**Mini ROV for inspection dives**

**Who and why**
- Our crews inspect quay walls, intakes and fish-farm nets. They need a small tethered underwater vehicle with thrusters, lamps and cameras that one person can carry and launch.
- We build and repair it ourselves: 30 a year.

**Performance**
- Depth 150 m in sea water, IP68.
- 3 hours of a typical dive: mostly hovering and creeping, lamps on.
- 2.5 knots ahead in still water; turns on the spot; rises and dives without pitching.
- Main view at least ±50° sideways and ±60° up and down while the vehicle holds still. A second view astern, for backing out along the tether.
- Carries a client's sensor of up to 0.3 kg on an M8 thread and still hovers. Works in sea and fresh water.

**Size and mass**
- Without tether, fits a case bay of 550 × 300 × 320 mm.
- 4.5 kg ready to dive.

**Must work with**
- Our 150 m tether: 4 mm, aramid-reinforced, six cores of 0.08 mm². One pair is for RS-485, one for analogue video, one for a 12 V stop signal and ground.
- Its six-pin wet-mate plug, whose socket has a 7/16-20 UNF thread.

**Abuse and safety**
- A 300 N upward snatch on the tether must not load the plug.
- Knocks against walls must not stop a propeller.
- Thrust stops when the console's stop button is pressed or the tether is cut, and within 1 s of lost commands.

**Service**
- A propeller is changed on deck without opening a seal.
- Electronics come out with hand tools.

**Cost**
- Under €5,000 a vehicle in parts and labour, with all tooling written off over the first 30.

The designer's answer:

**What the depth and the tether settle**

At 150 m the water presses with 1.5 MPa. The tether settles the power supply: a 0.08 mm² core of 150 m has 0.0175 × 150 / 0.08 = 33 Ω, so a pair has 66 Ω. Even at 60 V, no more than 60² / (4 × 66) = 14 W would arrive. The energy has to ride along. I take a 14.4 V, 7 Ah lithium-ion pack, 100 Wh, and allow a mean of 33 W. The four 3 W lamps use 12 W of that, which leaves 21 W for thrust and electronics.

**Where five thrusters go**

An open frame with bought thrusters and lamps is the obvious layout. It needs nine outside cables, each with its own sealed entry, and that eats into the €5,000. I prefer one pressure hull with the pods welded to it, so that every lead runs inside.

Two big propellers could drive it ahead. To match the disc area of four 64 mm propellers they would be 64 × √2 = 90 mm across, and about 107 with a guard. Beside a 110 mm hull that makes 324 mm, over the 300 allowed. So there are four pods, 174 mm apart across the vehicle and 78 mm in height. Each has a lamp in its nose, well away from the lens, so that less drifting silt is lit in front of it. Propellers of like hand lie diagonally, so their torques cancel on each side, in a turn as well.

For depth, a vertical thruster hung outside would add width or height. I put it in a tunnel through mid-length, where its thrust should hardly pitch the vehicle. The price is a hull split into two bays of 143 mm. Cables pass the tunnel through 15 mm on either side.

**The pressure hull**

A plastic tube would need about 3.6 times the wall of an aluminium one to resist buckling equally, and it would hold in the heat. The hull is 6061 tube, 110 mm outside and 360 long, with a 2.8 mm wall in the bays. The hoop stress is 1.5 × 55 / 2.8 = 29 MPa. The short-tube formula puts buckling at about 6 MPa, four times the load. The pod barrels are 35 mm with a 1.5 mm wall, and 1.25 mm at the seals, where the hoop stress is 1.5 × 17.5 / 1.25 = 21 MPa.

At 30 a year nothing pays for a mould. Tube, bar and plate are turned and milled, TIG-welded in a jig and heat treated. Only then are the seal seats bored and the pod mouths threaded, because welding pulls them out of round. Hollow pylons, with a slot of 84 × 8 mm, carry the motor and lamp leads into the hull.

This makes hull and pods one air space. One vacuum test, one leak sensor and one 0.7 bar relief valve serve every seal, though the sensor isn't in the model yet. A leak in a pod reaches the hull, and that stays open: before release the sensor needs a place and a board socket, and an alarm that leaves time to surface.

**Torque through a closed wall**

A lip seal on a fast shaft at 15 bar wears, and a flooded motor needs protected windings and bearings. I keep an ordinary 2212 outrunner dry and send its torque through the wall by magnets. The dry six-pole ring turns inside a closed acetal cup with a 1.5 mm wall, stressed to 1.5 × 9.5 / 1.5 = 9.5 MPa. The wet ring turns outside it in an acetal rotor on three polymer bushes.

At 400 rpm/V and 3.6 A the motor gives 0.024 × 3.6 = 0.086 N m; I rate it at 0.08, with a peak of 0.12. The coupling should slip at about 0.23 N m, an estimate still to be tested, so the motor gives up first. At 4,000 rpm the rated torque makes 33.5 W on the shaft. An ideal 64 mm disc would make (2 × 1025 × 0.0032 × 33.5²)^⅓ = 19 N standing still; I count on half, about 10 N each.

The propeller slides on two flats and is held by a clip of its own, so it comes off without touching a seal. The guards are routed from 25 mm ABS plate and clear the blade tips by 2 mm. The clips lie 10 mm inside them, and one screw takes a guard off. Guards keep walls away, not fingers: that protection is missed. Before release each guard needs a removable grille ahead of and behind the blades, and so does each mouth of the tunnel, whose upper end lies under the grip. The model has no grilles yet. Still to be worked out are the size of their openings, how a guard with a forward grille comes off over its propeller, and a fixing at the tunnel's mouths, where the motor housing stands 21 mm out below. The grilles are to be tried for reach, and will cost some thrust.

**Ends and cameras**

Each bay's contents are built on a ring that plugs into the hull with two O-rings, squeezed by 20 %. Three unevenly spaced M3 screws lock it one way up. They hold against 0.07 MPa from inside, 580 N in all; depth only pushes the ring home.

A flat port can't give ±60°, so the camera turns at the centre of an acrylic dome with a 4.5 mm wall. The stress is 1.5 × 50² / (50² − 45.5²) = 8.7 MPa. The acrylic has no screw holes; a metal ring holds its lip. Two MG90S servos move the head. The tilted camera weighs 14 g and sits about 20 mm ahead of the axis, so it asks for 0.003 N m plus the drag of its leads, against 0.15 available. Yoke, cradle and bases are laser-sintered PA12, which needs no tooling for such shapes. A fixed camera looks out through the stern dome.

The stern tray is 2 mm aluminium screwed straight to the wet seat ring. It carries off the motor drivers' 8 W, at an estimated rise of 20 K.

**Pull, weight and trim**

The tether's aramid hangs on a steel shackle at the handle's tail, and the plug hangs on slack lead. A 300 N upward snatch bends the shackle's legs with about 110 MPa where the round rod begins. Its second pin presses on the 12 mm HDPE handle with 280 × 55 / 24 = 640 N, or 11 MPa. The rear handle screw takes 300 × 206 / 154 = 400 N. The grip's bar, 24 × 12 mm, bends with about 12 MPa, half of what HDPE bears.

Ballast sits low, in two holders under the hull. The bow stack is a bow weight and four discs on an M8 stud, which together weigh 293 g in water. A steel sensor of 0.3 kg weighs 262 g there, so it can take their place on the stud, to within a disc. In fresh water one disc and the stern weight come out.

**Putting it together**

After welding and coating come wire guides and grommets. Each drive then slides into its pod while its leads are drawn in from the hull, and a screwed cap closes it. Lamps and fittings follow. The two cartridges are plugged in with the leads reaching beyond the hull's ends, slid home and locked, and the domes close them. Guards, ballast, handle and tether come last, then a vacuum test and trimming in a tank. To reach the electronics, I first open the relief valve's test port, since up to 0.7 bar left inside would throw the ring out with the last screw. Then I take out three locking screws and lever the cartridge out at two notches, with its dome still on.

**Against the brief**

- Depth, IP68: stresses are low in the plain walls of hull, barrels, domes and cups, at up to 29 MPa in aluminium that yields at 240 and about 10 MPa in plastics that bear some 60; welds, seals and the hull around the tunnel's openings are to be pressure tested.
- Endurance: 100 / 33 = 3.0 h, with no reserve for what the grilles cost, nor for cold or aged cells; to be tested with them on. To be sure of 3 h it needs a larger pack or a smaller mean draw.
- Speed: the vehicle alone drags about ½ × 1025 × 1.29² × 0.023 × 0.7 = 14 N at 2.5 knots, against some 40 N of standing thrust. The tether adds to that, and the grilles take some of the thrust; to be tested.
- Manoeuvres: opposed thrust turns it and the tunnel thruster lifts it; how level it stays is to be tested. There is no sideways thrust.
- View: met for the lens's axis, ±60° and ±70° against the ±50° and ±60° asked, and one camera astern. Near the ends of travel the dome's ring can enter the edge of the picture; the lens's angle, still to be chosen, must keep it out over the range asked.
- Payload and both waters: the ballast covers the weight, in steps of 49 g. In fresh water, with a disc already out, 293 − 49 = 244 g stand against the steel sensor's 262, which leaves up to 0.2 N to the vertical thruster. The sensor's threaded end must fit the holder's 40 mm bore, and a sensor that reaches far ahead pulls the bow down, so hovering with it is to be tested. By sum the vehicle is about 0.5 N light in sea water and lists 1.3° to port; the last grams are set in the tank.
- Size: met, 478 × 255 × 276 mm without the tether and its sleeve, for a bay of 550 × 300 × 320 mm.
- Mass: missed. The vehicle displaces about 5.32 litres and must weigh nearly that to hover; by sum it is 5.4 kg. The 4,500 g in the specification remains the target. Reaching it means about 100 mm less hull, and the bulkheads at the trays' ends already stand 1 mm from the tunnel. Would the buyer take 5.4 kg, plus what the grilles add, or pay for a new layout with shorter bays?
- Tether and plug: met, with six cores and a 7/16-20 UNF socket.
- Snatch: the plug is out of the load path; the splice in its potted sleeve is to be tested.
- Knocks: guards surround all four outer propellers and the tunnel the fifth. The pins that the outer rotors turn on end 23.3 mm astern of the guards' forward faces, so 15 mm guards would leave 8 mm of pin for a wall to reach. At 25 mm the guards end 1.7 mm beyond the pins, which keeps a flat wall off them; to be tested.
- Stop: the drives run only while 12 V come down the tether, and the controller drops them after 0.5 s without commands; to be tested.
- Service: met, by propeller clips and plug-in cartridges.
- Cost: not costed. Stock motors and servos, shared thruster parts and the absence of moulds serve it, but parts, labour and a thirtieth of the jigs must be priced against the €5,000 before release.

design.py (build123d, millimetres) builds the pieces and their assembly, and ends with product, the parts list, where each made piece names the folder of its shop programs. Its other words: bodies: what moves as one, the first standing still; joins: how the copies of a body hold; joints: a tree, each at 0 in the pose drawn; stops: copies that meet at the end of a range; couples: gears, screws, belts and cables; order: each copy with the way it comes from, and how far; show: about six seconds of the product at work; yearly: how many are made in a year; spec: the ratings, loads, sizes and flows of such a product; drives: what moves each axis; tools: tool points with their payload; balances: it walks, flies, swims or balances; harnesses: wires and cables with their ends, holds and runs, cut to length. Part 1 of 3:

FILE: design.py
"""Tethered mini ROV for 150 m: welded hull, four lamp and thruster pods, a tunnel thruster, pan and tilt camera."""

from math import acos, asin, atan, cos, degrees, hypot, pi, radians, sin, sqrt, tan

from build123d import *


# x is to port, y runs astern from the hull's bow end, and heights are from the hull's axis.
PORT, STBD, AFT, FORE, UP, DOWN = (1, 0, 0), (-1, 0, 0), (0, 1, 0), (0, -1, 0), (0, 0, 1), (0, 0, -1)
STANDING = (Align.CENTER, Align.CENTER, Align.MIN)
EDGE = 0.3  # broken edges and lead-ins
CLEAR = {2: 2.4, 2.5: 2.7, 3: 3.4, 4: 4.5, 5: 5.5}  # clearance holes by thread
PILOT = {2.2: 1.7, 2.9: 2.3}  # pilot holes by tapping screw
WELD_GAP = 0.2
BOND = 0.02  # play for retaining compound at the ball bearings

# Hull and tunnel
HULL_D, HULL_L = 110, 360
HULL_BORE, HULL_SEAT = 104.4, 103  # the bays, which buckle at over 60 bar, and the seats bored H8 after welding
HULL_ENTRY_L = 6  # each mouth has the bay's bore, so that the O-rings pass the locking screws' holes unsqueezed
HULL_R = HULL_D / 2
TUNNEL_Y, TUNNEL_D, TUNNEL_BORE, TUNNEL_LOW, TUNNEL_TOP = HULL_L / 2, 74, 70, -62, 62
LOBE_D, LOBE_Z = 40, -63
HOUSING_DEPTH, HOUSING_WAIST = 72, -46
STRUT_W, STRUT_FOOT, STRUT_H, STRUT_WINDOW = 11, 18.5, 18, 14  # each foot is welded from outside, in a window of the tunnel
WIRE_HOLE, LEAD_Z = 7, -28  # wire passages; the motor's lies so far inside the barrel
BOSS_D, BOSS_H = 22, 14
BOSS_TOP = HULL_BORE / 2 + BOSS_H
SOCKET_THREAD, SOCKET_PITCH = 11.11, 1.27  # 7/16-20 UNF
PORT_THREAD, PORT_PITCH = 10, 1.5
TETHER_Y = 303
CHARGE_Y, PORT_Y = 230, (45, 76, 107)  # on the port side: charge socket; depth sensor, relief valve and power switch

# Pods
POD_X, POD_Z, POD_D, POD_Y0, POD_Y1 = 87, 39, 35, 72, 227
POD_R, BARREL_L = hypot(POD_X, POD_Z), POD_Y1 - POD_Y0
POD_TUBE_BORE, POD_SEAL, POD_SEAL_L, POD_SEAT = 30, 32.5, 9, 24  # each mouth: seal bore H8, dry thread, then a seat to a shoulder
CAP_THREAD, CAP_PITCH, CAP_THREAD_END, SPIGOT_L, CAP_GAP = 32, 1, 17.5, 16, 0.2
POD_BORE, POD_LEAD = CAP_THREAD - CAP_PITCH, (0.9, 1.2)  # the seat is the thread's core; the lead-in's flare and length
BELLY_BORE, BELLY_Z = 32, -34  # the barrel is bored out between its seats, and buckles at over 130 bar
SPIGOT_D, RIM_D = POD_SEAL - 0.12, POD_BORE - 0.1
POD_RINGS, POD_GROOVE_D, POD_GROOVE_W = (-2.9, -6.1), 30.1, 2.1  # O-rings 29.5 x 1.5
PYLON_Y, PYLON_L, PYLON_T, PYLON_BLEND, PYLON_FLARE = 167, 90, 12, 9, 5
PYLON_SLOT_L, PYLON_SLOT_W = 84, 8  # wire way
PYLON_FOOT = sqrt(HULL_R**2 - (PYLON_T / 2 + PYLON_FLARE) ** 2)
PYLON_HEAD = POD_R - sqrt((POD_D / 2) ** 2 - (PYLON_T / 2 + PYLON_FLARE) ** 2)
PYLON_LAND = 1.5
PYLON_RISE = sqrt(PYLON_BLEND**2 - (PYLON_BLEND - PYLON_FLARE) ** 2)
MOTOR_WIRE_Y = POD_Y1 + LEAD_Z
LAMP_WIRE_Y = 2 * PYLON_Y - MOTOR_WIRE_Y

# Drive, along its axis from the barrel's mouth
MOTOR_D, MOTOR_L, MOTOR_BASE, MOTOR_SHAFT, MOTOR_HOLES = 27.5, 27, 6, 3.17, 19  # 2212 outrunner
MOTOR_FLAT, SHAFT_FLAT_L = 1.3, 4.5
COUPLING_D, COUPLING_L, COUPLING_SCREWS = 9.5, 15, (-19, -11)
SHAFT_D, BEARING_D, BEARING_W, BEARINGS = 4, 9, 4, (-7, 2)  # bearings 684
NOSE_D, CHAMBER_D, MOTOR_SCREW_Z, SHAFT_END, SHAFT_FLAT = 12.6, 10.4, -19.2, -13.5, 1.6
NOSE_END, BEARING_GAP = BEARINGS[1] + BEARING_W, BEARINGS[1] - BEARINGS[0] - BEARING_W
ABUTMENT_D = 7.2
LEAD_X, LEAD_W = 10.5, 4.4  # the leads leave through a window in the motor's base
GROOVE_D, GROOVE_FLOOR, GROOVE_Z = 12, 16.2, 0.5 - POD_SEAL_L  # 2.45 of room for the 1.15 leads beside the passing motor, behind the seal bore
GUIDE_BORE, GUIDE_END, FORK_SPAN, FORK_L, KEYWAY_X = 4.8, 37.5, 10, 4, 11  # the wire guide's fork keys the carrier
MAGNET_Z, MAGNET_L, DRY_MAGNET, WET_MAGNET = 8.5, 12, (9, 15), (22, 27)  # bore and outside
MAGNET_END = MAGNET_Z + MAGNET_L
CUP_BORE, CUP_D, CUP_FLOOR, CUP_END, STUB_D, STUB_END = 16, 19, 21.5, 25.5, 8, 36
SPIGOT_BORE = 23
COLLAR_END, BELL_Z, BELL_D = 6, 7, 32
SPANNER_D, SPANNER_PCD, SPANNER_DEPTH = 3, 26, 4  # for a tubular pin spanner
LINER_D, LINER_BORE, LINER_L, POT_D, POT_END = WET_MAGNET[0], 21, 16, 28, MAGNET_END + 0.5  # the wet magnet is cast in epoxy behind a steel liner
RUB_BORE = CUP_D + 0.8  # after 0.3 of bush wear this land meets the cup's solid end, with the liner still 0.25 off the pressure wall
FLUSH_D, FLUSH_Z = 2.5, (25, 35)  # water passes the cup and the front bush, and throws grit out here
JOURNAL_D, JOURNAL_END = 10, STUB_END + 2  # a sleeve on the tail cap's stub carries the front bush and centres the pin
BELL_FLOOR, FRONT_BUSH_D, FRONT_BUSH_L = CUP_END + 1, 12, 6  # close behind the magnets, so that the bushes span 30
PIN_D, PIN_L, PIN_THREAD_L, WASHER_T = 4, 17.3, 5.5, 0.5
PIN_STUD, PIN_COLLAR, PIN_FLATS, PIN_Z = 9.4, 9.6, 8, JOURNAL_END + 1.5  # M4 stud, and the collar that clamps the sleeve and takes thrust
PIN_PILOT = STUB_END + 0.3
STUB_TAP = PIN_STUD + 1.1
KEY_D, KEY_PCD, KEY_END, KEY_RING_D, KEY_RING_W = 3, 27, 16, 29.4, 1.6  # flutes and groove that key the wet magnet's epoxy
BUSH_D, BUSH_RIM, BUSH_FLANGE = 5.5, 8, 0.75  # the propeller passes over the flange
HUB_D, HUB_Z, HUB_END = 13, 44, 53.2
CLIP_D, CLIP_GROOVE, CLIP_T, ROTOR_END = 16, 8, 1, 55.8  # DIN 6799 clip behind the propeller
ROTOR_FLOOR, DRIVE_D, DRIVE_FLATS = PIN_Z + 1, 10, 8.4
PROP_D, PROP_PITCH = 64, 64
BLADE = [(5, 8, 2.6), (10, 10.5, 2.2), (17, 11, 1.8), (25, 9.5, 1.5), (PROP_D / 2, 7.5, 1.2)]  # radius, chord, thickness

# Lamp, along its axis from the barrel's mouth
BEZEL_L, BEZEL_NOSE_D, WINDOW_D = 15, 29.5, 25
HOOK_D, HOOK_Z, HOOK_DEPTH, HOOK_ANGLE = 2.5, 3, 2, 140  # hole for a hook spanner
LAMP_BORE, WINDOW_Z, WINDOW_STEP, WINDOW_GROOVE_D, WINDOW_RING = 27, 7, 13, 24.6, 10
LED_Z, LED_SCREWS, LED_HOLE, STAR_T, CAVITY_D, PLUG_BORE, PLUG_FLOOR = -5, 18, 5, 1.6, 23.6, 24, 4

# Guards
GUARD_D, GUARD_BORE, GUARD_T, GUARD_Y, GUARD_ROUND, GUARD_NECK = 80.5, 68, 25, 266, 1.5, 4  # the web bears on the coated hull, and the rings end beyond the rotor pins
LUG_X, LUG_D, LUG_L, LUG_TAP, LUG_NOSE = 61.5, 12, 17, 10, 5
GUARD_HOLE, GUARD_SCREW_SEAT, GUARD_NIP = 8, GUARD_T + 1.5, 0.1  # a flanged sleeve squeezes the guard by the nip, then takes the screw's load

# Hull ends, along the axis outward from the tube's end
FLANGE_D, SEAT_T, RETAINER_T, DOME_D, DOME_Z, DOME_PCD, DOME_SCREWS, DOME_SCREW = 114, 5, 6, 100, 9, 109, 8, 2.5
DOME_BORE, DOME_LIP_D, DOME_LIP_T, DOME_FLOAT = 91, 104, 3.5, 0.15  # the acrylic has no holes, and its lip floats under the retainer
SEAT_L, SEAT_BORE, SEAT_WEB_T, SEAT_WEB_BORE, BASE_PCD, EAR_R = 20, 94, 4, 77, 86, 8
NECK_BORE, NECK_END, NECK_ROOT = 84, 10, 2.5  # the seat ring's neck stands in the dome
NECK_MOUTH, NECK_FLARE_L = 86, 4  # its bore flares to pass the lens at full pan and tilt
HULL_RINGS, HULL_GROOVE_D, HULL_GROOVE_W = (-10.5, -15.5), 99, 3.1  # O-rings 98 x 2.5
DOME_RING, DOME_GROOVE_D, DOME_GROOVE_W = 7.4, 87.8, 2.7  # O-ring 87 x 2
LOCK_Z, LOCK_DEPTH, LOCK_HOLE = -4, 6, CLEAR[3]  # drilled in hull and ring from their finished mating faces; the depth is from the hull's skin
LOCK_ANGLES = 10, 120, 270  # uneven, so that a cartridge locks one way up only
PRY_D, PRY_R, PRY_DEPTH, PRY_ANGLE = 10, 58, 1.5, 112.5  # two notches for levering a cartridge out

# Handle, saddle and tether
HANDLE_T, HANDLE_TOP, HANDLE_NOSE, HANDLE_NOSE_H, HANDLE_PEAK, HANDLE_BACK, HANDLE_ROUND = 12, 140, 23, 62, 115, 267, 2
GRIP_Y0, GRIP_Y1, GRIP_TOP, HANDLE_CORNER = 116, 240, 116, 12
EYE_AT, EYE_D = (75, 75), 29
HANDLE_BOLTS = [(100, 71.5), (254, 66)]
SHACKLE_AT, SHACKLE_D, SHACKLE_PIN, SHACKLE_L, SHACKLE_RISE = (255, 128), 6, 5, 55, 21  # its bow stands over the plug
SHACKLE_PINS = 0, 24  # along its legs; the second keeps it from swinging
CHEEK_T, CHEEK_W, CHEEK_END, CHEEK_RUN = 0.4 * SHACKLE_D, 1.96 * SHACKLE_D, 7.5, 1.2 * SHACKLE_D  # its flattened legs, and their length beyond the pins
TAIL_Y, TAIL_Z, TAIL_ROOT, TAIL_ROUND = 289, (123, 150), 118, 8  # the handle's tail, which carries the shackle
TETHER_SWING = -91.5, 125.5  # from the sleeve as it stands: 55 below astern, where it lies on the locking sleeve, over the top to the handle
SADDLE_T, POST_W, POST_TOP, WING_R, WING_ANGLE, FORK_W = 14, 13, 78, 66, 38, HANDLE_T + 0.4
POST_HOLE_Z, CLEVIS_TOP, CLEVIS_W, BOLT_SEAT = 64.5, 73, 9, 4
SHACKLE_W, SHACKLE_R = FORK_W + 2 * CHEEK_T, (FORK_W + SHACKLE_D) / 2
RELIEF_LEAN, RELIEF_D, RELIEF_NOSE, RELIEF_WAIST, RELIEF_END = 53, 28, 12, 21, 83  # along the sleeve from the anchor's eye
ANCHOR_D, ANCHOR_EYE, ANCHOR_W, ANCHOR_L, ANCHOR_T = 20, 13, 7, 35, 3
SPLICE_D, WHIP_Z, WHIP_HOLE, WHIP_LEAN, WHIP_TURN = 22, 50, 5.6, 50, 15  # the splice's chamber, and where the plug's lead enters it
SLEEVE_D, SLEEVE_TOP, PLUG_TOP, TETHER_D = 24, 49, 56, 4  # the tops are above the boss
SOCKET_H, SOCKET_SHANK = 26, 12
SWITCH_NECK, SWITCH_H, KNOB_D, KNOB_Z = 11, 14, 16, (7, 20)

# Ballast
BALLAST_Z, HOLDER_D, HOLDER_L, HOLDER_NECK, HOLDER_Y = -100, 50, 42, 27, (46, 272)
WEIGHT_D, WEIGHT_THREAD, WEIGHT_Y, TRIM_END = 40, 8, (44, 275.5), 114
WEIGHT_L = 12, 6  # bow, stern
DISCS, DISC_T, DISC_BORE = 4, 6, 8.5  # each weighs 49 g in water; in fresh water one disc and the stern weight come out
DISC_Y = WEIGHT_Y[0] + WEIGHT_L[0]
TRIM_Y = DISC_Y + DISCS * DISC_T
TRIM_L, TRIM_BORE, TRIM_FLOOR, STUD_L = TRIM_END - TRIM_Y, 33, 12, 45  # its back is bored out to trim the vehicle; its stud carries discs and bow weight
WEIGHT_SCREWS = [(7, 225), (24, 180), (38, 0)]  # from the holder's front, and angle from port; the last holds the trim weight
TEE_W, TEE_H, TEE_Z, TEE_DEPTH = 20, 8, -72, 1.5  # the T in the front of a holder's neck
WEIGHT_NECK, INSERT_D = 37, 4  # the set screws stand in inserts and end in grooves
KEEL_W, KEEL_L, KEEL_LOW, KEEL_SCREW_Z, KEEL_SCREWS, KEEL_SCREW_X = 10, 24, -69, -63.5, 13, 9
KEEL_POCKETS = [(KEEL_W + 10, KEEL_L + 11, -HULL_R - 3.5), (KEEL_W + 0.3, KEEL_L + 8, KEEL_LOW - 0.5)]  # width, length, floor: for weld and lug
AXIS_Z = HOLDER_D / 2 - BALLAST_Z

# Camera head, about the dome's centre
PAN, TILT, PAN_STOP, TILT_STOP = 60, 70, 65, 71
CAMERA_W, CAMERA_HOLES, CAMERA_AHEAD, LENS_D, LENS_L, PCB_T = 38, 34, 16, 14, 25, 1.6
CAMERA_PLUG_X, CAMERA_PLUG_H, TIE_BAR_X, PEG_D = -11, 4.2, -13.6, 3
YOKE_IN, YOKE_T, YOKE_W = 29, 3.5, 7
YOKE_OUT = YOKE_IN + YOKE_T
ARM_Z, ARM_T, ARM_W, PIVOT_D, PIVOT_BUSH_D = 33.6, 4, 8.4, 3, 4.5
MODULE, SECTOR_TEETH, PINION_TEETH, GEAR_W, BACKLASH = 1, 48, 36, 4.5, 0.35
GEAR_CENTRES = MODULE * (SECTOR_TEETH + PINION_TEETH) / 2
SERVO_X, SERVO_W, SERVO_H, SERVO_TAB, SERVO_HOLES = (-6.1, 16.7), 12.2, 28.5, (-10, -7.5), (-8.6, 19.2)  # MG90S
HORN_H, HORN_L, HORN_W, HORN_T, HORN_HUB = 4, 12, 5, 1.5, 7  # its single-arm horn, clipped to this length from the spline
PEG_R, PIVOT_HOLE = 19, 2.95  # the pins are pressed into reamed holes
HORN_SCREW_Z = HORN_H + YOKE_T - HORN_T
TILT_SERVO_X = YOKE_IN + HORN_T - HORN_H
PAN_SERVO_Z = -YOKE_OUT + GEAR_W - HORN_T + HORN_H
DISH_R, DISH_Y, CHEEK_X = 27, (-10, -6.3), (-25.5, -19)

BASE_D, BASE_T, LEDGE_X, LEDGE_END, LEDGE_H, TRAY_SCREW = 101, 3, (33, 46), 36, 10, (37.5, 31)
TRAY_W, TRAY_T, TRAY_Z, TRAY_Y, TRAY_NOTCH = 84, 1.5, 2, (26, 136), (50, 15)
TRAY_WINDOW_AT, TRAY_WINDOW, DESICCANT_AT = (11, 82), (38, 68), (-24, 92)  # the bow tray is lightened to port
STERN_TRAY_T, TAB_X, TAB_TOP = 2, 47, 20  # its tabs lead the drivers' 8 W into the wet seat ring, at about 2.5 K/W
LIP_W, LIP_H, LIP_SCREW, TRAY_NECK = 52, 16, (20, -7), 124
BULKHEAD_D, BULKHEAD_W, BULKHEAD_T = 102.4, 60, 6
BOARD_W, BOARD_L, BOARD_Y, BOARD_HOLES, STANDOFF_H, STANDOFF_D = 80, 84, 80, (72, 76), 6, 4.2
BOARD_Z = TRAY_Z + STANDOFF_H
PAD_Y, PAD_SIZE = 66, (74, 12)  # under the motor drivers
DRIVER_X, MOTOR_PLUG_Y, LAMP_PLUG_X, LAMP_PLUG_Y = (-29, -14, 1, 16, 31), 52, (-14, -6, 8, 16), 118.5
VIDEO_W, VIDEO_L, VIDEO_Z, VIDEO_HOLES, SPACER_H = 52, 30, 27, 44, 2
PACK_W, PACK_H, PACK_L, PACK_Y, PACK_ROUND = 74, 37, 68, 87, 9  # 4S2P of 18650 cells
PACK_X, LIST_X = 3.8, -38  # pack and trim strip lie to starboard, against the fittings on the port side
STRAP_Y, STRAP_W, STRAP_T = (79, 106), 10, 1
TIE_Y = 40  # the camera loop's fixed end
STERN_CAMERA = 16  # beyond the hull's end

# Turned outlines: diameter, place along the axis and, where there is one, the corner's chamfer
HULL_MOUTH = [(HULL_BORE + 0.6, 0), (HULL_BORE, 0.8), (HULL_BORE, HULL_ENTRY_L), (HULL_SEAT, HULL_ENTRY_L + 2), (HULL_SEAT, SEAT_L + 1), (HULL_BORE, SEAT_L + 3)]
HULL_INSIDE = [*HULL_MOUTH, *((d, HULL_L - z) for d, z in reversed(HULL_MOUTH))]
TUNNEL_OUTSIDE = [(TUNNEL_D, TUNNEL_LOW, EDGE), (TUNNEL_D, TUNNEL_TOP, EDGE)]
BOSS_OUTSIDE = [(BOSS_D, -BOSS_H, EDGE), (BOSS_D, 0, 0.5)]
POD_MOUTH = [(POD_TUBE_BORE, -POD_SEAT), (POD_BORE, -POD_SEAT), (POD_BORE, -CAP_THREAD_END), (CAP_THREAD, -CAP_THREAD_END), (CAP_THREAD, -POD_SEAL_L),
             (POD_SEAL, -POD_SEAL_L), (POD_SEAL, -POD_LEAD[1]), (POD_SEAL + POD_LEAD[0], 0)]
SPIGOT = [(CAP_THREAD, -SPIGOT_L, 0.6), (CAP_THREAD, -POD_SEAL_L - 0.6), (SPIGOT_D, -POD_SEAL_L), (SPIGOT_D, CAP_GAP)]
SPIGOT_GROOVES = [(30.6, -POD_SEAL_L - 0.2, 1.6), *((POD_GROOVE_D, z, POD_GROOVE_W) for z in POD_RINGS)]  # root, middle, width
HULL_GROOVES = [(HULL_GROOVE_D, z, HULL_GROOVE_W) for z in HULL_RINGS]
WINDOW_GROOVES = [(WINDOW_GROOVE_D, WINDOW_RING, POD_GROOVE_W)]
PIN_GROOVES = [(3, PIN_PILOT - 0.7, 1.4), (2.3, PIN_Z + PIN_L + 0.6, 1.2)]
DOME_GROOVES = [(DOME_GROOVE_D, DOME_RING, DOME_GROOVE_W)]
CLIP_GROOVES = [(CLIP_GROOVE, HUB_END + 0.55, CLIP_T + 0.1)]
WEIGHT_GROOVES = [[(WEIGHT_NECK, front + behind - y, 3.4) for behind, _ in WEIGHT_SCREWS if front + behind - y < length] for front, y, length in zip(HOLDER_Y, WEIGHT_Y, WEIGHT_L)]
HOUSING_OUTSIDE = [(LOBE_D, LOBE_Z), (LOBE_D, LOBE_Z + 4), (POD_D, HOUSING_WAIST), (POD_D, 0, EDGE)]
TAIL_OUTSIDE = [*SPIGOT, (POD_D, CAP_GAP, EDGE), (POD_D, 3), (POD_D - 2.5, COLLAR_END), (CUP_D, COLLAR_END), (CUP_D, CUP_END, EDGE),
                (STUB_D - BOND, CUP_END), (STUB_D - BOND, STUB_END, 0.5)]
TAIL_INSIDE = [(SPIGOT_BORE + 1, -SPIGOT_L), (SPIGOT_BORE, -SPIGOT_L + 0.5), (SPIGOT_BORE, -2), (CUP_BORE, 1), (CUP_BORE, CUP_FLOOR)]
ROTOR_OUTSIDE = [(BELL_D, BELL_Z, EDGE), (BELL_D, 17), (BELL_D - 1.2, 21.5), (BELL_D - 6, 27), (HUB_D, HUB_Z), (DRIVE_D, HUB_Z), (DRIVE_D, ROTOR_END, EDGE)]
ROTOR_INSIDE = [(POT_D, BELL_Z), (POT_D, POT_END), (LINER_D, POT_END), (LINER_D, BELL_Z + LINER_L), (RUB_BORE, BELL_Z + LINER_L), (RUB_BORE, BELL_FLOOR),
                (FRONT_BUSH_D, BELL_FLOOR, EDGE), (FRONT_BUSH_D, BELL_FLOOR + FRONT_BUSH_L), (JOURNAL_D + 1, BELL_FLOOR + FRONT_BUSH_L), (JOURNAL_D + 1, ROTOR_FLOOR),
                (BUSH_D, ROTOR_FLOOR), (BUSH_D, ROTOR_END)]
JOURNAL_OUTSIDE = [(JOURNAL_D - 0.03, CUP_END), (JOURNAL_D - 0.03, JOURNAL_END, 0.2)]
JOURNAL_INSIDE = [(STUB_D + 2 * EDGE, CUP_END), (STUB_D, CUP_END + EDGE), (STUB_D, JOURNAL_END)]
CARRIER_OUTSIDE = [(RIM_D, -POD_SEAT, 0.15), (RIM_D, -SPIGOT_L, EDGE), (NOSE_D, -SPIGOT_L), (NOSE_D, NOSE_END, EDGE)]
CARRIER_INSIDE = [(CHAMBER_D, -POD_SEAT), (CHAMBER_D, BEARINGS[0] - 1), (ABUTMENT_D, BEARINGS[0] - 1), (ABUTMENT_D, BEARINGS[0]),
                  (BEARING_D + BOND, BEARINGS[0]), (BEARING_D + BOND, NOSE_END - EDGE), (BEARING_D + 2 * EDGE, NOSE_END)]
SPACER_OUTSIDE = [(BEARING_D - 0.1, 0), (BEARING_D - 0.1, BEARING_GAP)]
SHAFT_OUTSIDE = [(SHAFT_D - BOND, SHAFT_END, EDGE), (SHAFT_D - BOND, NOSE_END), (5.4, NOSE_END), (5.4, MAGNET_Z - 1), (11, MAGNET_Z - 1), (11, MAGNET_Z),
                 (DRY_MAGNET[0] - 0.08, MAGNET_Z), (DRY_MAGNET[0] - 0.08, MAGNET_END, EDGE)]
PIN_JOURNAL = PIN_D - 0.02
PIN_OUTSIDE = [(4, STUB_END - PIN_STUD, 0.5), (4, PIN_PILOT), (STUB_D - BOND, PIN_PILOT, EDGE), (STUB_D - BOND, JOURNAL_END), (PIN_COLLAR, JOURNAL_END), (PIN_COLLAR, PIN_Z),
               (PIN_JOURNAL, PIN_Z), (PIN_JOURNAL, PIN_Z + PIN_L), (3, PIN_Z + PIN_L), (3, PIN_Z + PIN_L + PIN_THREAD_L, 0.4)]
BEZEL_OUTSIDE = [*SPIGOT, (POD_D, CAP_GAP, EDGE), (POD_D, 5), (POD_D - 1.5, 10), (BEZEL_NOSE_D, BEZEL_L)]
BEZEL_INSIDE = [(LAMP_BORE + 0.8, -SPIGOT_L), (LAMP_BORE, -SPIGOT_L + 1), (LAMP_BORE, WINDOW_STEP), (WINDOW_D + 0.2, WINDOW_STEP, EDGE), (WINDOW_D + 0.2, BEZEL_L)]
WINDOW_OUTSIDE = [(LAMP_BORE - 0.15, WINDOW_Z, EDGE), (LAMP_BORE - 0.15, WINDOW_STEP - 0.15, EDGE), (WINDOW_D, WINDOW_STEP - 0.15), (WINDOW_D, BEZEL_L, EDGE)]
PLUG_OUTSIDE = [(RIM_D, -POD_SEAT, 0.15), (RIM_D, -SPIGOT_L, EDGE), (LAMP_BORE - 0.1, -SPIGOT_L), (LAMP_BORE - 0.1, WINDOW_Z, EDGE)]
SEAT_OUTSIDE = [(HULL_SEAT - 1.1, -SEAT_L), (HULL_SEAT - 0.12, -SEAT_L + 1.5), (HULL_SEAT - 0.12, -HULL_ENTRY_L - 1.4), (HULL_BORE - 0.2, 0.2 - HULL_ENTRY_L),
                (HULL_BORE - 0.2, 0), (FLANGE_D, 0, 0.5), (FLANGE_D, SEAT_T, EDGE), (DOME_BORE - 0.3, SEAT_T), (DOME_BORE - 0.3, NECK_END, EDGE)]
SEAT_INSIDE = [(SEAT_WEB_BORE, -SEAT_L), (SEAT_WEB_BORE, SEAT_WEB_T - SEAT_L), (SEAT_BORE, SEAT_WEB_T - SEAT_L), (SEAT_BORE, NECK_ROOT),
               (NECK_BORE, NECK_ROOT), (NECK_BORE, NECK_END - NECK_FLARE_L), (NECK_MOUTH, NECK_END)]
DOME_FOOT = SEAT_T - DOME_Z
DOME_MOUTH = [(DOME_BORE + 1, DOME_FOOT), (DOME_BORE, DOME_FOOT + 1.2), (DOME_BORE, 0)]
DOME_LIP = [(DOME_LIP_D, DOME_FOOT, EDGE), (DOME_LIP_D, DOME_FOOT + DOME_LIP_T, EDGE), (DOME_D, DOME_FOOT + DOME_LIP_T, EDGE), (DOME_D, 0)]
RETAINER_OUTSIDE = [(FLANGE_D, 0, EDGE), (FLANGE_D, RETAINER_T, EDGE)]
RETAINER_INSIDE = [(DOME_LIP_D + 0.4, 0), (DOME_LIP_D + 0.4, DOME_LIP_T + DOME_FLOAT), (DOME_D + 0.7, DOME_LIP_T + DOME_FLOAT), (DOME_D + 0.7, RETAINER_T)]
SLEEVE_OUTSIDE = [(GUARD_HOLE - 0.05, GUARD_NIP, 0.2), (GUARD_HOLE - 0.05, GUARD_T), (LUG_D, GUARD_T), (LUG_D, GUARD_SCREW_SEAT, EDGE)]
TRIM_GROOVES = [(WEIGHT_NECK, HOLDER_Y[0] + WEIGHT_SCREWS[2][0] - TRIM_Y, 3.4)]
RELIEF_OUTSIDE = [(11, RELIEF_NOSE), (15, RELIEF_WAIST - 1), (RELIEF_D - 6, RELIEF_WAIST + 4), (RELIEF_D - 1.5, RELIEF_WAIST + 10), (RELIEF_D, RELIEF_WAIST + 18),
                  (RELIEF_D, RELIEF_END - 16), (RELIEF_D - 5, RELIEF_END - 7), (TETHER_D + 5, RELIEF_END)]
RELIEF_INSIDE = [(12, RELIEF_WAIST + 2), (SPLICE_D, WHIP_Z), (SPLICE_D, RELIEF_END - 14), (TETHER_D + 0.3, RELIEF_END - 4), (TETHER_D + 0.3, RELIEF_END)]


def polar(r, angle):
    return r * cos(radians(angle)), r * sin(radians(angle))


def corners(w, h):
    return [(sx * w / 2, sy * h / 2) for sx in (-1, 1) for sy in (-1, 1)]


LED_WIRE = polar(8.5, 60)  # under a notch of the star
SHACKLE_HOLES = [Vector(SHACKLE_AT) + Vector(polar(y, SHACKLE_RISE)) for y in SHACKLE_PINS]
TETHER_EYE = Vector(SHACKLE_AT) + Vector(polar(SHACKLE_L, SHACKLE_RISE)) + Vector(polar((ANCHOR_EYE - SHACKLE_D) / 2 - 0.18, 90 - RELIEF_LEAN))
WHIP = Plane((0, 0, WHIP_Z), z_dir=(*polar(tan(radians(WHIP_LEAN)), WHIP_TURN), -1))
PRY_NOTCHES = [polar(s * PRY_R, PRY_ANGLE) for s in (-1, 1)]
SPANNER_HOLES = [(0, s * SPANNER_PCD / 2) for s in (-1, 1)]
KEYS = [polar(KEY_PCD / 2, 120 * k) for k in range(3)]
BASE_ANGLES = 20, 160, 225, 315  # uneven, so that a base fits one way up
BASE_SCREWS = [polar(BASE_PCD / 2, angle) for angle in BASE_ANGLES]
DOME_HOLES = [polar(DOME_PCD / 2, 360 * k / DOME_SCREWS) for k in range(DOME_SCREWS)]
WING_HOLES = [polar((WING_R + HULL_R) / 2, 90 + s * WING_ANGLE) for s in (-1, 1)]
BULKHEAD_HOLES = [(s * x, z) for x, z in (LIP_SCREW, (VIDEO_HOLES / 2, VIDEO_Z)) for s in (-1, 1)]
STANDOFFS = [(x, BOARD_Y + y) for x, y in corners(*BOARD_HOLES)]
POST_HOLES = [(s * (FORK_W + POST_W) / 2, POST_HOLE_Z) for s in (-1, 1)]
ANODE_AT, ANODE_SEAT_D, ANODE_SEAT = POST_HOLES[1], 10, 0.3  # behind the port post, clear of the weld; seat and thread are bare metal


def chamfered(outline):
    """A turned outline as radii and places from the axis round to the axis, with its chamfers worked in."""
    rows = [(0, outline[0][1]), *outline, (0, outline[-1][1])]
    spots = [Vector(row[0] / 2, row[1]) for row in rows]
    points = []
    for k, row in enumerate(rows):
        points += [spots[k] + (spots[n] - spots[k]).normalized() * row[2] for n in (k - 1, k + 1)] if len(row) > 2 else [spots[k]]
    return [(p.X, p.Y) for p in points]


def half_section(outline):
    with BuildSketch(Plane.XZ) as sketch:
        with BuildLine():
            Polyline(chamfered(outline), close=True)
        make_face()
    return sketch.sketch


def groove_section(grooves):
    with BuildSketch(Plane.XZ) as sketch:
        for root, z, width in grooves:
            with Locations((root / 2, z)):
                Rectangle(4, width, align=(Align.MIN, Align.CENTER))
    return sketch.sketch


def discs(d, plane=Plane.XY, spots=((0, 0),), bore=0):
    with BuildSketch(plane) as sketch:
        with Locations(*spots):
            Circle(d / 2)
            if bore:
                Circle(bore / 2, mode=Mode.SUBTRACT)
    return sketch.sketch


def patch(xs, ys, z):
    """A level rectangle between two x and two y."""
    with BuildSketch(level(z)) as sketch:
        with Locations((sum(xs) / 2, sum(ys) / 2)):
            Rectangle(abs(xs[1] - xs[0]), abs(ys[1] - ys[0]))
    return sketch.sketch


def hexagon(across, z=0):
    with BuildSketch(level(z)) as sketch:
        RegularPolygon(across / 2, 6, major_radius=False)
    return sketch.sketch


def level(z):
    return Plane.XY.offset(z)


def station(y):
    """The plane across the hull at y: x and z as in the product, facing the bow."""
    return Plane.XZ.offset(-y)


def flank(x):
    return Plane.YZ.offset(x)


def nearest(shapes, *points):
    return [shapes.sort_by_distance((*p, 0)[:3])[0] for p in points]


# ---- Welded hull


def make_hull():
    with BuildPart() as part:
        revolve(half_section([(HULL_D, 0, EDGE), (HULL_D, HULL_L, EDGE)]), Axis.Z)
        revolve(half_section(HULL_INSIDE), Axis.Z, mode=Mode.SUBTRACT)
        extrude(discs(TUNNEL_D + WELD_GAP, Plane.XZ, [(0, TUNNEL_Y)]), HULL_D, both=True, mode=Mode.SUBTRACT)
        for d, y, way in hull_holes():
            extrude(discs(d, Plane((0, 0, y), z_dir=way)), HULL_D, mode=Mode.SUBTRACT)
    return part.part


def hull_holes():
    """Diameter, station and outward direction of the tube's radial holes; the tube's own -y is up."""
    holes = [(WIRE_HOLE, y, (x / POD_R, z / POD_R, 0)) for x, z in corners(2 * POD_X, 2 * POD_Z) for y in (LAMP_WIRE_Y, MOTOR_WIRE_Y)]
    holes += [(BOSS_D + WELD_GAP, y, way) for y, way in ((TETHER_Y, FORE), *((y, PORT) for y in (CHARGE_Y, *PORT_Y)))]
    return holes + [(3, y, (*polar(s, -s * angle), 0)) for y, s in ((-LOCK_Z, 1), (HULL_L + LOCK_Z, -1)) for angle in LOCK_ANGLES]


def make_tunnel():
    with BuildPart() as part:
        revolve(half_section(TUNNEL_OUTSIDE), Axis.Z)
        Hole(TUNNEL_BORE / 2)
        extrude(discs(STRUT_WINDOW, Plane.YZ, [(0, LEAD_Z)]), TUNNEL_D, both=True, mode=Mode.SUBTRACT)
    return part.part


def lead_groove():
    return discs(GROOVE_D, level(LEAD_Z), [(GROOVE_FLOOR - GROOVE_D / 2, 0)])


def make_motor_housing():
    with BuildPart() as part:
        revolve(half_section(HOUSING_OUTSIDE), Axis.Z)
        with Locations((0, 0, LOBE_Z)):
            Sphere(LOBE_D / 2, arc_size2=0, align=(Align.CENTER, Align.CENTER, Align.MAX))
        revolve(half_section([(POD_TUBE_BORE, -HOUSING_DEPTH), *POD_MOUTH]), Axis.Z, mode=Mode.SUBTRACT)
        extrude(discs(WIRE_HOLE, Plane.YZ, [(0, LEAD_Z)]), POD_D, both=True, mode=Mode.SUBTRACT)  # wire way aft, air way forward
        extrude(lead_groove(), GROOVE_Z - LEAD_Z, mode=Mode.SUBTRACT)
    return part.part


def strut_outline():
    with BuildSketch() as sketch:
        Circle(TUNNEL_BORE / 2 - 0.05)
        Circle(POD_D / 2, mode=Mode.SUBTRACT)
        half = [(STRUT_W / 2, POD_D / 2 - 1), (STRUT_FOOT / 2, TUNNEL_BORE / 2)]
        Polygon(*half, *((-x, y) for x, y in reversed(half)), align=None, mode=Mode.INTERSECT)
    return sketch.sketch


def make_strut():
    with BuildPart() as part:
        extrude(strut_outline(), STRUT_H)
        extrude(discs(WIRE_HOLE, Plane.XZ, [(0, STRUT_H / 2)]), -TUNNEL_D, mode=Mode.SUBTRACT)
    return part.part


def pylon_flank(plane):
    """Half of the pylon's section: a waist that flares into the hull below and the barrel above."""
    waist, brim = PYLON_T / 2, PYLON_T / 2 + PYLON_FLARE
    low, high = PYLON_FOOT + PYLON_LAND, PYLON_HEAD - PYLON_LAND
    with BuildSketch(plane) as sketch:
        with BuildLine():
            Polyline((brim, high), (brim, PYLON_HEAD + 1), (0, PYLON_HEAD + 1), (0, PYLON_FOOT - 1), (brim, PYLON_FOOT - 1), (brim, low))
            RadiusArc((brim, low), (waist, low + PYLON_RISE), PYLON_BLEND)
            Line((waist, low + PYLON_RISE), (waist, high - PYLON_RISE))
            RadiusArc((waist, high - PYLON_RISE), (brim, high), PYLON_BLEND)
        make_face()
    return sketch.sketch


def make_pylon():
    straight = PYLON_L - PYLON_T
    with BuildPart() as part:
        for s in (-1, 1):
            end = Plane((s * straight / 2, 0, 0), x_dir=(0, -s, 0), z_dir=(-s, 0, 0))
            extrude(pylon_flank(end), straight, dir=end.z_dir)
            revolve(pylon_flank(end), Axis(end.origin, UP), 180)
        extrude(discs(HULL_D, Plane.YZ), PYLON_L, both=True, mode=Mode.SUBTRACT)
        extrude(discs(POD_D, Plane.YZ, [(0, POD_R)]), PYLON_L, both=True, mode=Mode.SUBTRACT)
        extrude(pylon_slot(), POD_R, mode=Mode.SUBTRACT)
    return part.part


def pylon_slot():
    with BuildSketch() as sketch:
        SlotOverall(PYLON_SLOT_L, PYLON_SLOT_W)
    return sketch.sketch


def make_barrel():
    with BuildPart() as part:
        revolve(half_section([(POD_D, -BARREL_L, EDGE), (POD_D, 0, EDGE)]), Axis.Z)
        revolve(half_section([*((d, -BARREL_L - z) for d, z in reversed(POD_MOUTH)), *POD_MOUTH]), Axis.Z, mode=Mode.SUBTRACT)
        extrude(discs(BELLY_BORE, level(BELLY_Z)), -BARREL_L - 2 * BELLY_Z, mode=Mode.SUBTRACT)
        extrude(discs(WIRE_HOLE, Plane.YZ, [(0, LEAD_Z), (0, LAMP_WIRE_Y - POD_Y1)]), POD_D, mode=Mode.SUBTRACT)
        extrude(lead_groove(), GROOVE_Z - LEAD_Z, mode=Mode.SUBTRACT)
    return part.part


def saddle_outline():
    post = FORK_W / 2 + POST_W
    with BuildSketch() as sketch:
        Circle(WING_R)
        Polygon((0, 0), polar(2 * WING_R, 90 - WING_ANGLE - 8), polar(2 * WING_R, 90 + WING_ANGLE + 8), align=None, mode=Mode.INTERSECT)
        fillet(nearest(sketch.vertices(), *(polar(WING_R, 90 + s * (WING_ANGLE + 8)) for s in (-1, 1))), 8)
        Rectangle(2 * post, POST_TOP, align=(Align.CENTER, Align.MIN))
        fillet(nearest(sketch.vertices(), (-post, WING_R - 3), (post, WING_R - 3)), 3.2)
        fillet(nearest(sketch.vertices(), (-post, POST_TOP), (post, POST_TOP)), 1.5)
        Circle(HULL_R, mode=Mode.SUBTRACT)
        add(fork_gap(), mode=Mode.SUBTRACT)
    return sketch.sketch


def fork_gap():
    """The handle stands in this, on a bridge 2 thick."""
    with BuildSketch() as sketch:
        with Locations((0, HULL_R + 2)):
            RectangleRounded(FORK_W, HULL_R, 3.2, align=(Align.CENTER, Align.MIN))
    return sketch.sketch


def make_saddle():
    bolt = [(HANDLE_BOLTS[0][1], SADDLE_T / 2)]
    with BuildPart() as part:
        extrude(saddle_outline(), SADDLE_T)
        with Locations(*POST_HOLES, *WING_HOLES):
            Hole(2.5)  # M5 for the anode and for scaling lasers
        extrude(discs(ANODE_SEAT_D, spots=[ANODE_AT]), ANODE_SEAT, mode=Mode.SUBTRACT)
        extrude(discs(4, Plane.YZ, bolt), WING_R, mode=Mode.SUBTRACT)
        extrude(discs(CLEAR[4], Plane.YZ, bolt), -WING_R, mode=Mode.SUBTRACT)
        extrude(discs(7.5, flank(BOLT_SEAT - FORK_W / 2 - POST_W), bolt), -POST_W, mode=Mode.SUBTRACT)
    return part.part


def clevis_outline():
    with BuildSketch() as sketch:
        RectangleRounded(FORK_W + 2 * CLEVIS_W, CLEVIS_TOP, 1.5, align=(Align.CENTER, Align.MIN))
        Circle(HULL_R, mode=Mode.SUBTRACT)
        add(fork_gap(), mode=Mode.SUBTRACT)
    return sketch.sketch


def make_clevis():  # holds the handle's rear leg
    bolt = [(HANDLE_BOLTS[1][1], SADDLE_T / 2)]
    with BuildPart() as part:
        extrude(clevis_outline(), SADDLE_T)
        extrude(discs(4, Plane.YZ, bolt), WING_R, mode=Mode.SUBTRACT)
        extrude(discs(CLEAR[4], Plane.YZ, bolt), -WING_R, mode=Mode.SUBTRACT)
    return part.part


def guard_lug_blank():
    with BuildSketch() as sketch:
        SlotCenterPoint((0, HULL_R - 5), (0, LUG_X), LUG_D)
    return sketch.sketch


def guard_lug_outline():
    with BuildSketch() as sketch:
        add(guard_lug_blank())
        Circle(HULL_R, mode=Mode.SUBTRACT)
    return sketch.sketch


def make_guard_lug():
    with BuildPart() as part:
        extrude(guard_lug_blank(), LUG_L)
        fillet(part.edges().group_by(Axis.Z)[0], LUG_NOSE)
        Hole(HULL_R)
        extrude(discs(4, level(LUG_L), [(0, LUG_X)]), -LUG_TAP, mode=Mode.SUBTRACT)
        extrude(discs(3.3, level(LUG_L), [(0, LUG_X)]), -LUG_TAP - 2, mode=Mode.SUBTRACT)
    return part.part


def keel_lug_outline():
    with BuildSketch() as sketch:
        RectangleRounded(KEEL_W, -KEEL_LOW, 1, align=(Align.CENTER, Align.MAX))
        Circle(HULL_R, mode=Mode.SUBTRACT)
    return sketch.sketch


def make_keel_lug():
    with BuildPart() as part:
        extrude(keel_lug_outline(), KEEL_L)
        extrude(discs(4, Plane.YZ, [(KEEL_SCREW_Z, (KEEL_L + s * KEEL_SCREWS) / 2) for s in (-1, 1)]), KEEL_W, both=True, mode=Mode.SUBTRACT)
    return part.part


def boss(thread):
    with BuildPart() as part:
        revolve(half_section(BOSS_OUTSIDE), Axis.Z)
        Hole(thread / 2)
    return part.part


def make_socket_boss():
    return boss(SOCKET_THREAD)


def make_port_boss():
    return boss(PORT_THREAD)


# ---- Hull ends


def seat_opening():
    """Leaves four ears for the cartridge's base."""
    with BuildSketch(level(-SEAT_L)) as sketch:
        Circle(SEAT_BORE / 2 - EDGE)
        with Locations(*(polar(SEAT_BORE / 2, angle) for angle in BASE_ANGLES)):
            Circle(EAR_R, mode=Mode.SUBTRACT)
        fillet(sketch.vertices().filter_by(lambda v: abs(v.Y) > 1), 5)
    return sketch.sketch


def make_seat_ring():
    with BuildPart() as part:
        revolve(half_section(SEAT_OUTSIDE), Axis.Z)
        revolve(half_section(SEAT_INSIDE), Axis.Z, mode=Mode.SUBTRACT)
        revolve(groove_section(HULL_GROOVES + DOME_GROOVES), Axis.Z, mode=Mode.SUBTRACT)
        extrude(seat_opening(), SEAT_WEB_T, mode=Mode.SUBTRACT)
        extrude(discs(PRY_D, spots=PRY_NOTCHES), PRY_DEPTH, mode=Mode.SUBTRACT)
        extrude(discs(DOME_SCREW, spots=DOME_HOLES), SEAT_T, mode=Mode.SUBTRACT)
        extrude(discs(3, level(-SEAT_L), BASE_SCREWS), SEAT_WEB_T, mode=Mode.SUBTRACT)
        for angle in LOCK_ANGLES:
            extrude(discs(LOCK_HOLE, Plane((0, 0, LOCK_Z), z_dir=polar(1, angle)).offset(HULL_R)), -LOCK_DEPTH, mode=Mode.SUBTRACT)
    return part.part


def make_dome():
    with BuildPart() as part:
        for outline, mode in ((DOME_LIP, Mode.ADD), (DOME_MOUTH, Mode.SUBTRACT)):
            Sphere(outline[-1][0] / 2, arc_size1=0, align=STANDING, mode=mode)
            revolve(half_section(outline), Axis.Z, mode=mode)
    return part.part


def make_retainer():
    with BuildPart() as part:
        revolve(half_section(RETAINER_OUTSIDE), Axis.Z)
        revolve(half_section(RETAINER_INSIDE), Axis.Z, mode=Mode.SUBTRACT)
        with Locations(*DOME_HOLES):
            Hole(CLEAR[DOME_SCREW] / 2)
    return part.part


# ---- Handle, guards, ballast, tether


def handle_outline():
    sole = HULL_R + 0.3
    step = HULL_R + 3  # over the bridges of saddle and clevis
    heel = HANDLE_BOLTS[0][0] - SADDLE_T / 2 - 3
    with BuildSketch() as sketch:
        Polygon((HANDLE_NOSE, sole), (heel - 8, sole), (heel, step), (GRIP_Y0, step), (GRIP_Y0, GRIP_TOP), (GRIP_Y1, GRIP_TOP), (GRIP_Y1, step),
                (HANDLE_BACK, step), (HANDLE_BACK, TAIL_ROOT), *((TAIL_Y, z) for z in TAIL_Z), (HANDLE_BACK - 7, HANDLE_TOP), (HANDLE_PEAK, HANDLE_TOP),
                (HANDLE_NOSE, HANDLE_NOSE_H), align=None)
        fillet(sketch.vertices().filter_by(lambda v: v.Y < GRIP_TOP - 1), 3.5)
        fillet(sketch.vertices().filter_by(lambda v: v.Y > GRIP_TOP - 1 and v.X < GRIP_Y1 + 1), HANDLE_CORNER)
        fillet(sketch.vertices().filter_by(lambda v: v.Y > GRIP_TOP - 1 and v.X > GRIP_Y1 + 1), TAIL_ROUND)
        with Locations(EYE_AT):
            Circle(EYE_D / 2, mode=Mode.SUBTRACT)
    return sketch.sketch


def make_handle():
    with BuildPart() as part:
        extrude(handle_outline(), HANDLE_T)
        fillet(part.faces().filter_by(Plane.XY).edges(), HANDLE_ROUND)
        with Locations(*HANDLE_BOLTS):
            Hole(CLEAR[4] / 2)
        with Locations(*SHACKLE_HOLES):
            Hole(CLEAR[SHACKLE_PIN] / 2)
    return part.part


def guard_outline():
    """Two rings and the web that seats them on the hull."""
    rings = [(POD_X, POD_Z), (POD_X, -POD_Z)]
    with BuildSketch() as sketch:
        with Locations(*rings):
            Circle(GUARD_D / 2)
        fillet(nearest(sketch.vertices(), (POD_X + GUARD_D / 4, 0)), GUARD_NECK)
        Polygon((0, 0), *reversed(rings), align=None)
        Circle(POD_R - GUARD_D / 2, mode=Mode.SUBTRACT)
        with Locations(*rings):
            Circle(GUARD_BORE / 2, mode=Mode.SUBTRACT)
    return sketch.sketch


def make_guard():
    with BuildPart() as part:
        extrude(guard_outline(), GUARD_T)
        fillet(part.faces().filter_by(Plane.XY).edges(), GUARD_ROUND)
        with Locations((LUG_X, 0)):
            Hole(GUARD_HOLE / 2)
    return part.part


def make_guard_sleeve():
    with BuildPart() as part:
        revolve(half_section(SLEEVE_OUTSIDE), Axis.Z)
        Hole(CLEAR[4] / 2)
    return part.part


def holder_outline():
    with BuildSketch() as sketch:
        with Locations((0, BALLAST_Z)):
            Circle(HOLDER_D / 2)
            Rectangle(HOLDER_NECK, -BALLAST_Z, align=(Align.CENTER, Align.MIN))
        fillet(nearest(sketch.vertices(), *((s * HOLDER_NECK / 2, BALLAST_Z + HOLDER_D / 2) for s in (-1, 1))), 5.5)
        Circle(HULL_R + 0.2, mode=Mode.SUBTRACT)
    return sketch.sketch


def keel_pocket(width, length, floor):
    with BuildSketch(Plane((0, floor, HOLDER_L / 2), x_dir=PORT, z_dir=AFT)) as sketch:
        RectangleRounded(width, length, 3.5)
    return sketch.sketch


def holder_tee():
    with BuildSketch(level(HOLDER_L)) as sketch:
        with Locations((0, TEE_Z)):
            RectangleRounded(TEE_W, TEE_H, 3.5)
            RectangleRounded(KEEL_W, -TEE_Z - HULL_R + 5, 3.5, align=(Align.CENTER, Align.MIN))
        fillet(nearest(sketch.vertices(), *((s * KEEL_W / 2, TEE_Z + TEE_H / 2) for s in (-1, 1))), 1)
    return sketch.sketch


def make_ballast_holder():
    screws = [(KEEL_SCREW_Z, (HOLDER_L + s * KEEL_SCREWS) / 2) for s in (-1, 1)]
    with BuildPart() as part:
        extrude(holder_outline(), HOLDER_L)
        with Locations((0, BALLAST_Z)):
            Hole(WEIGHT_D / 2)
        for pocket in KEEL_POCKETS:
            extrude(keel_pocket(*pocket), HULL_R, mode=Mode.SUBTRACT)
        extrude(holder_tee(), -TEE_DEPTH, mode=Mode.SUBTRACT)
        extrude(discs(CLEAR[4], Plane.YZ, screws), HOLDER_NECK, mode=Mode.SUBTRACT)
        extrude(discs(7.5, flank(KEEL_SCREW_X), screws), HOLDER_NECK, mode=Mode.SUBTRACT)
        for behind, angle in WEIGHT_SCREWS:
            extrude(discs(INSERT_D, Plane((0, BALLAST_Z, HOLDER_L - behind), z_dir=polar(1, angle))), HOLDER_D, mode=Mode.SUBTRACT)
    return part.part

def weight_outside(length):
    return [(WEIGHT_D - 0.2, 0, 0.5), (WEIGHT_D - 0.2, length, 0.5)]


def weight(length, grooves, bore=WEIGHT_THREAD):
    with BuildPart() as part:
        revolve(half_section(weight_outside(length)), Axis.Z)
        if grooves:
            revolve(groove_section(grooves), Axis.Z, mode=Mode.SUBTRACT)
        Hole(bore / 2)
    return part.part


def make_bow_weight():
    return weight(WEIGHT_L[0], WEIGHT_GROOVES[0])


def make_stern_weight():
    return weight(WEIGHT_L[1], WEIGHT_GROOVES[1])


def make_ballast_disc():
    return weight(DISC_T, [], DISC_BORE)


def make_trim_weight():
    with BuildPart() as part:
        add(weight(TRIM_L, TRIM_GROOVES))
        extrude(discs(TRIM_BORE, level(TRIM_FLOOR)), TRIM_L, mode=Mode.SUBTRACT)
    return part.part


def anchor_outline():
    with BuildSketch() as sketch:
        Circle(ANCHOR_D / 2)
        SlotCenterPoint((ANCHOR_L / 2, 0), (ANCHOR_L, 0), ANCHOR_W)
        fillet(nearest(sketch.vertices(), *((ANCHOR_D / 2, s * ANCHOR_W / 2) for s in (-1, 1))), 3)
        Circle(ANCHOR_EYE / 2, mode=Mode.SUBTRACT)
        with Locations((ANCHOR_L - 3, 0)):
            SlotOverall(7, 3, mode=Mode.SUBTRACT)
    return sketch.sketch


def make_tether_anchor():
    """Hangs on the shackle; the tether's aramid is spliced through its slot."""
    with BuildPart() as part:
        extrude(anchor_outline(), ANCHOR_T)
    return part.part


def make_relief_sleeve():
    """Slides down the tether over the anchor and the six joints, and is poured full of polyurethane."""
    with BuildPart() as part:
        revolve(half_section(RELIEF_OUTSIDE), Axis.Z)
        fillet(part.edges().filter_by(GeomType.CIRCLE).sort_by(Axis.Z)[1:-1], 10)
        revolve(half_section(RELIEF_INSIDE), Axis.Z, mode=Mode.SUBTRACT)
        Box(ANCHOR_T + 0.3, ANCHOR_W + 0.3, ANCHOR_L, align=STANDING, mode=Mode.SUBTRACT)
        extrude(discs(WHIP_HOLE, WHIP), RELIEF_D, mode=Mode.SUBTRACT)
        extrude(discs(6, Plane.YZ, [(0, RELIEF_END - 20)]), RELIEF_D, mode=Mode.SUBTRACT)  # for pouring
    return part.part


def make_tether_plug():
    """Wet-mate plug; z is from the boss."""
    with BuildPart() as part:
        revolve(half_section([(18, SOCKET_H), (18, SLEEVE_TOP - 3), (14, SLEEVE_TOP - 3), (13.5, PLUG_TOP, 2)]), Axis.Z)
    return part.part


def make_locking_sleeve():
    with BuildPart() as part:
        revolve(half_section([(SLEEVE_D, 10, 1), (SLEEVE_D, SLEEVE_TOP, 1.5)]), Axis.Z)
        revolve(half_section([(16, 10), (16, 20), (18.4, 20), (18.4, SLEEVE_TOP - 3), (14.4, SLEEVE_TOP - 3), (14.4, SLEEVE_TOP)]), Axis.Z, mode=Mode.SUBTRACT)
    return part.part


def make_shackle():
    """The bow lies along y from the first pin. Each leg is tapped for one pin and passes the other."""
    half, start, end = SHACKLE_R, -CHEEK_END, SHACKLE_PINS[1] + CHEEK_END
    with BuildPart() as part:
        with BuildLine():
            Line((half, end + CHEEK_RUN), (half, SHACKLE_L - half))
            CenterArc((0, SHACKLE_L - half), half, 0, 180)
            Line((-half, SHACKLE_L - half), (-half, end + CHEEK_RUN))
        sweep(discs(SHACKLE_D, station(end + CHEEK_RUN), [(half, 0)]))
        for s in (-1, 1):
            with BuildSketch(station(end), mode=Mode.PRIVATE) as cheek:
                with Locations((s * (FORK_W + CHEEK_T) / 2, 0)):
                    Rectangle(CHEEK_T, CHEEK_W)
            extrude(cheek.sketch, end - start)
            loft([cheek.sketch, discs(SHACKLE_D, station(end + CHEEK_RUN), [(s * half, 0)])])
        for s, y in zip((1, -1), SHACKLE_PINS):
            extrude(discs(SHACKLE_PIN, Plane.YZ, [(y, 0)]), s * SHACKLE_W, mode=Mode.SUBTRACT)
            extrude(discs(SHACKLE_PIN + 0.3, Plane.YZ, [(y, 0)]), -s * SHACKLE_W, mode=Mode.SUBTRACT)
    return part.part


def make_shackle_pin():
    with BuildPart() as part:
        revolve(half_section([(SHACKLE_PIN, -SHACKLE_W - 0.8, 0.5), (SHACKLE_PIN, 0), (8, 0), (8, 2, 0.5)]), Axis.Z)
        extrude(discs(9, Plane.XZ, [(0, 5.5)], bore=2.5), 1.5, both=True)
    return part.part


def make_eye_screw():
    with BuildPart() as part:
        revolve(half_section([(3, -LOCK_DEPTH, EDGE), (3, 1, EDGE)]), Axis.Z)
        with Locations(Plane.XZ.shift_origin((0, 0, 5.2))):
            Torus(4.8, 0.7)
    return part.part


# ---- Pods


def make_bezel():
    with BuildPart() as part:
        revolve(half_section(BEZEL_OUTSIDE), Axis.Z)
        revolve(half_section(BEZEL_INSIDE), Axis.Z, mode=Mode.SUBTRACT)
        revolve(groove_section(SPIGOT_GROOVES), Axis.Z, mode=Mode.SUBTRACT)
        extrude(discs(HOOK_D, Plane((0, 0, HOOK_Z), z_dir=polar(1, HOOK_ANGLE)).offset(POD_D / 2)), -HOOK_DEPTH, mode=Mode.SUBTRACT)
    return part.part


def make_lamp_window():
    with BuildPart() as part:
        revolve(half_section(WINDOW_OUTSIDE), Axis.Z)
        revolve(groove_section(WINDOW_GROOVES), Axis.Z, mode=Mode.SUBTRACT)
    return part.part


def make_heat_plug():
    """Carries the LED, backs the window and passes the heat to the barrel."""
    with BuildPart() as part:
        revolve(half_section(PLUG_OUTSIDE), Axis.Z)
        extrude(discs(CAVITY_D, level(LED_Z)), BEZEL_L, mode=Mode.SUBTRACT)
        extrude(discs(PLUG_BORE, level(LED_Z - PLUG_FLOOR)), -POD_SEAT, mode=Mode.SUBTRACT)
        with GridLocations(LED_SCREWS, 0, 2, 1):
            Hole(1)
        with Locations(LED_WIRE):
            Hole(LED_HOLE / 2)
    return part.part


def make_led():
    with BuildPart() as part:
        extrude(discs(20), STAR_T)
        with PolarLocations(9.5, 6):
            Hole(1.6)
        with Locations((0, 0, STAR_T)):
            Box(5, 5, 0.8, align=STANDING)
        with Locations((0, 0, STAR_T + 0.8)):
            Sphere(2.2, arc_size1=0, align=STANDING)
    return part.part


def make_reflector():
    foot, rim = LED_Z + STAR_T, WINDOW_Z - 0.3
    with BuildPart() as part:
        revolve(half_section([(9.4, foot), (18.4, foot + 5.5), (23, rim)]), Axis.Z)
        revolve(half_section([(7.6, foot), (17, foot + 5.5), (21.6, rim - 1), (21.6, rim)]), Axis.Z, mode=Mode.SUBTRACT)
    return part.part


def make_condenser():
    """The reflector's centre lens, on two spokes."""
    rim = WINDOW_Z - 0.3
    with BuildPart() as part:
        with BuildSketch(level(rim - 1)):
            Circle(10.8)
            Rectangle(CAVITY_D, 1.2, mode=Mode.INTERSECT)
        extrude(amount=0.9)
        revolve(half_section([(9.5, rim - 4, 2), (9.5, rim, 0.5)]), Axis.Z)
    return part.part


def make_tail_cap():
    """Closes the pod; its cup parts the dry magnets from the wet ones."""
    with BuildPart() as part:
        revolve(half_section(TAIL_OUTSIDE), Axis.Z)
        revolve(half_section(TAIL_INSIDE), Axis.Z, mode=Mode.SUBTRACT)
        revolve(groove_section(SPIGOT_GROOVES), Axis.Z, mode=Mode.SUBTRACT)
        extrude(discs(4, level(STUB_END)), -STUB_TAP, mode=Mode.SUBTRACT)
        extrude(discs(3.3, level(STUB_END)), -STUB_TAP - 1.1, mode=Mode.SUBTRACT)
        extrude(discs(SPANNER_D, level(COLLAR_END), SPANNER_HOLES), -SPANNER_DEPTH, mode=Mode.SUBTRACT)
    return part.part


def rotor_keys():
    with BuildPart() as part:
        extrude(discs(KEY_D, level(KEY_END), KEYS), BELL_Z - KEY_END)
        extrude(discs(KEY_RING_D, level(KEY_END)), -KEY_RING_W)
    return part.part


def make_magnet_potting():
    with BuildPart() as part:
        extrude(discs(POT_D, level(BELL_Z)), POT_END - BELL_Z)
        add(rotor_keys())
        Hole(LINER_D / 2)
        extrude(discs(WET_MAGNET[1], level(MAGNET_Z), bore=WET_MAGNET[0]), MAGNET_L, mode=Mode.SUBTRACT)
    return part.part


def make_wet_rotor():
    with BuildPart() as part:
        revolve(half_section(ROTOR_OUTSIDE), Axis.Z)
        revolve(half_section(ROTOR_INSIDE), Axis.Z, mode=Mode.SUBTRACT)
        revolve(groove_section(CLIP_GROOVES), Axis.Z, mode=Mode.SUBTRACT)
        add(rotor_keys(), mode=Mode.SUBTRACT)
        extrude(discs(FLUSH_D, Plane.YZ, [(0, z) for z in FLUSH_Z]), BELL_D, both=True, mode=Mode.SUBTRACT)
        for s in (-1, 1):
            extrude(patch((s * DRIVE_FLATS / 2, s * HUB_D), (-HUB_D, HUB_D), HUB_Z), HUB_END, mode=Mode.SUBTRACT)
    return part.part


def propeller(hand):
    middle = (HUB_Z + HUB_END) / 2
    with BuildPart() as part:
        revolve(half_section([(HUB_D, HUB_Z), (HUB_D, HUB_END, EDGE)]), Axis.Z)
        for s in (-1, 1):
            for r, chord, thick in BLADE:
                with BuildSketch(Plane((s * r, 0, middle), x_dir=(0, s, 0), z_dir=(s, 0, 0))):
                    Ellipse(chord / 2, thick / 2, rotation=hand * degrees(atan(PROP_PITCH / (2 * pi * r))))
            loft()
        with BuildSketch(level(HUB_Z)):
            Circle(DRIVE_D / 2 + 0.1)
            Rectangle(DRIVE_FLATS + 0.2, HUB_D, mode=Mode.INTERSECT)
        extrude(amount=HUB_END, mode=Mode.SUBTRACT)
    return part.part


def make_left_propeller():
    return propeller(-1)


def make_right_propeller():
    return propeller(1)


# ---- Drive, all


def carrier_keyway():
    """Takes the wire guide's fork, and lets air into the tail cap."""
    with BuildSketch(level(-POD_SEAT)) as sketch:
        with Locations((KEYWAY_X, 0)):
            RectangleRounded(9, FORK_SPAN + 0.3, 2, align=(Align.MIN, Align.CENTER))
    return sketch.sketch
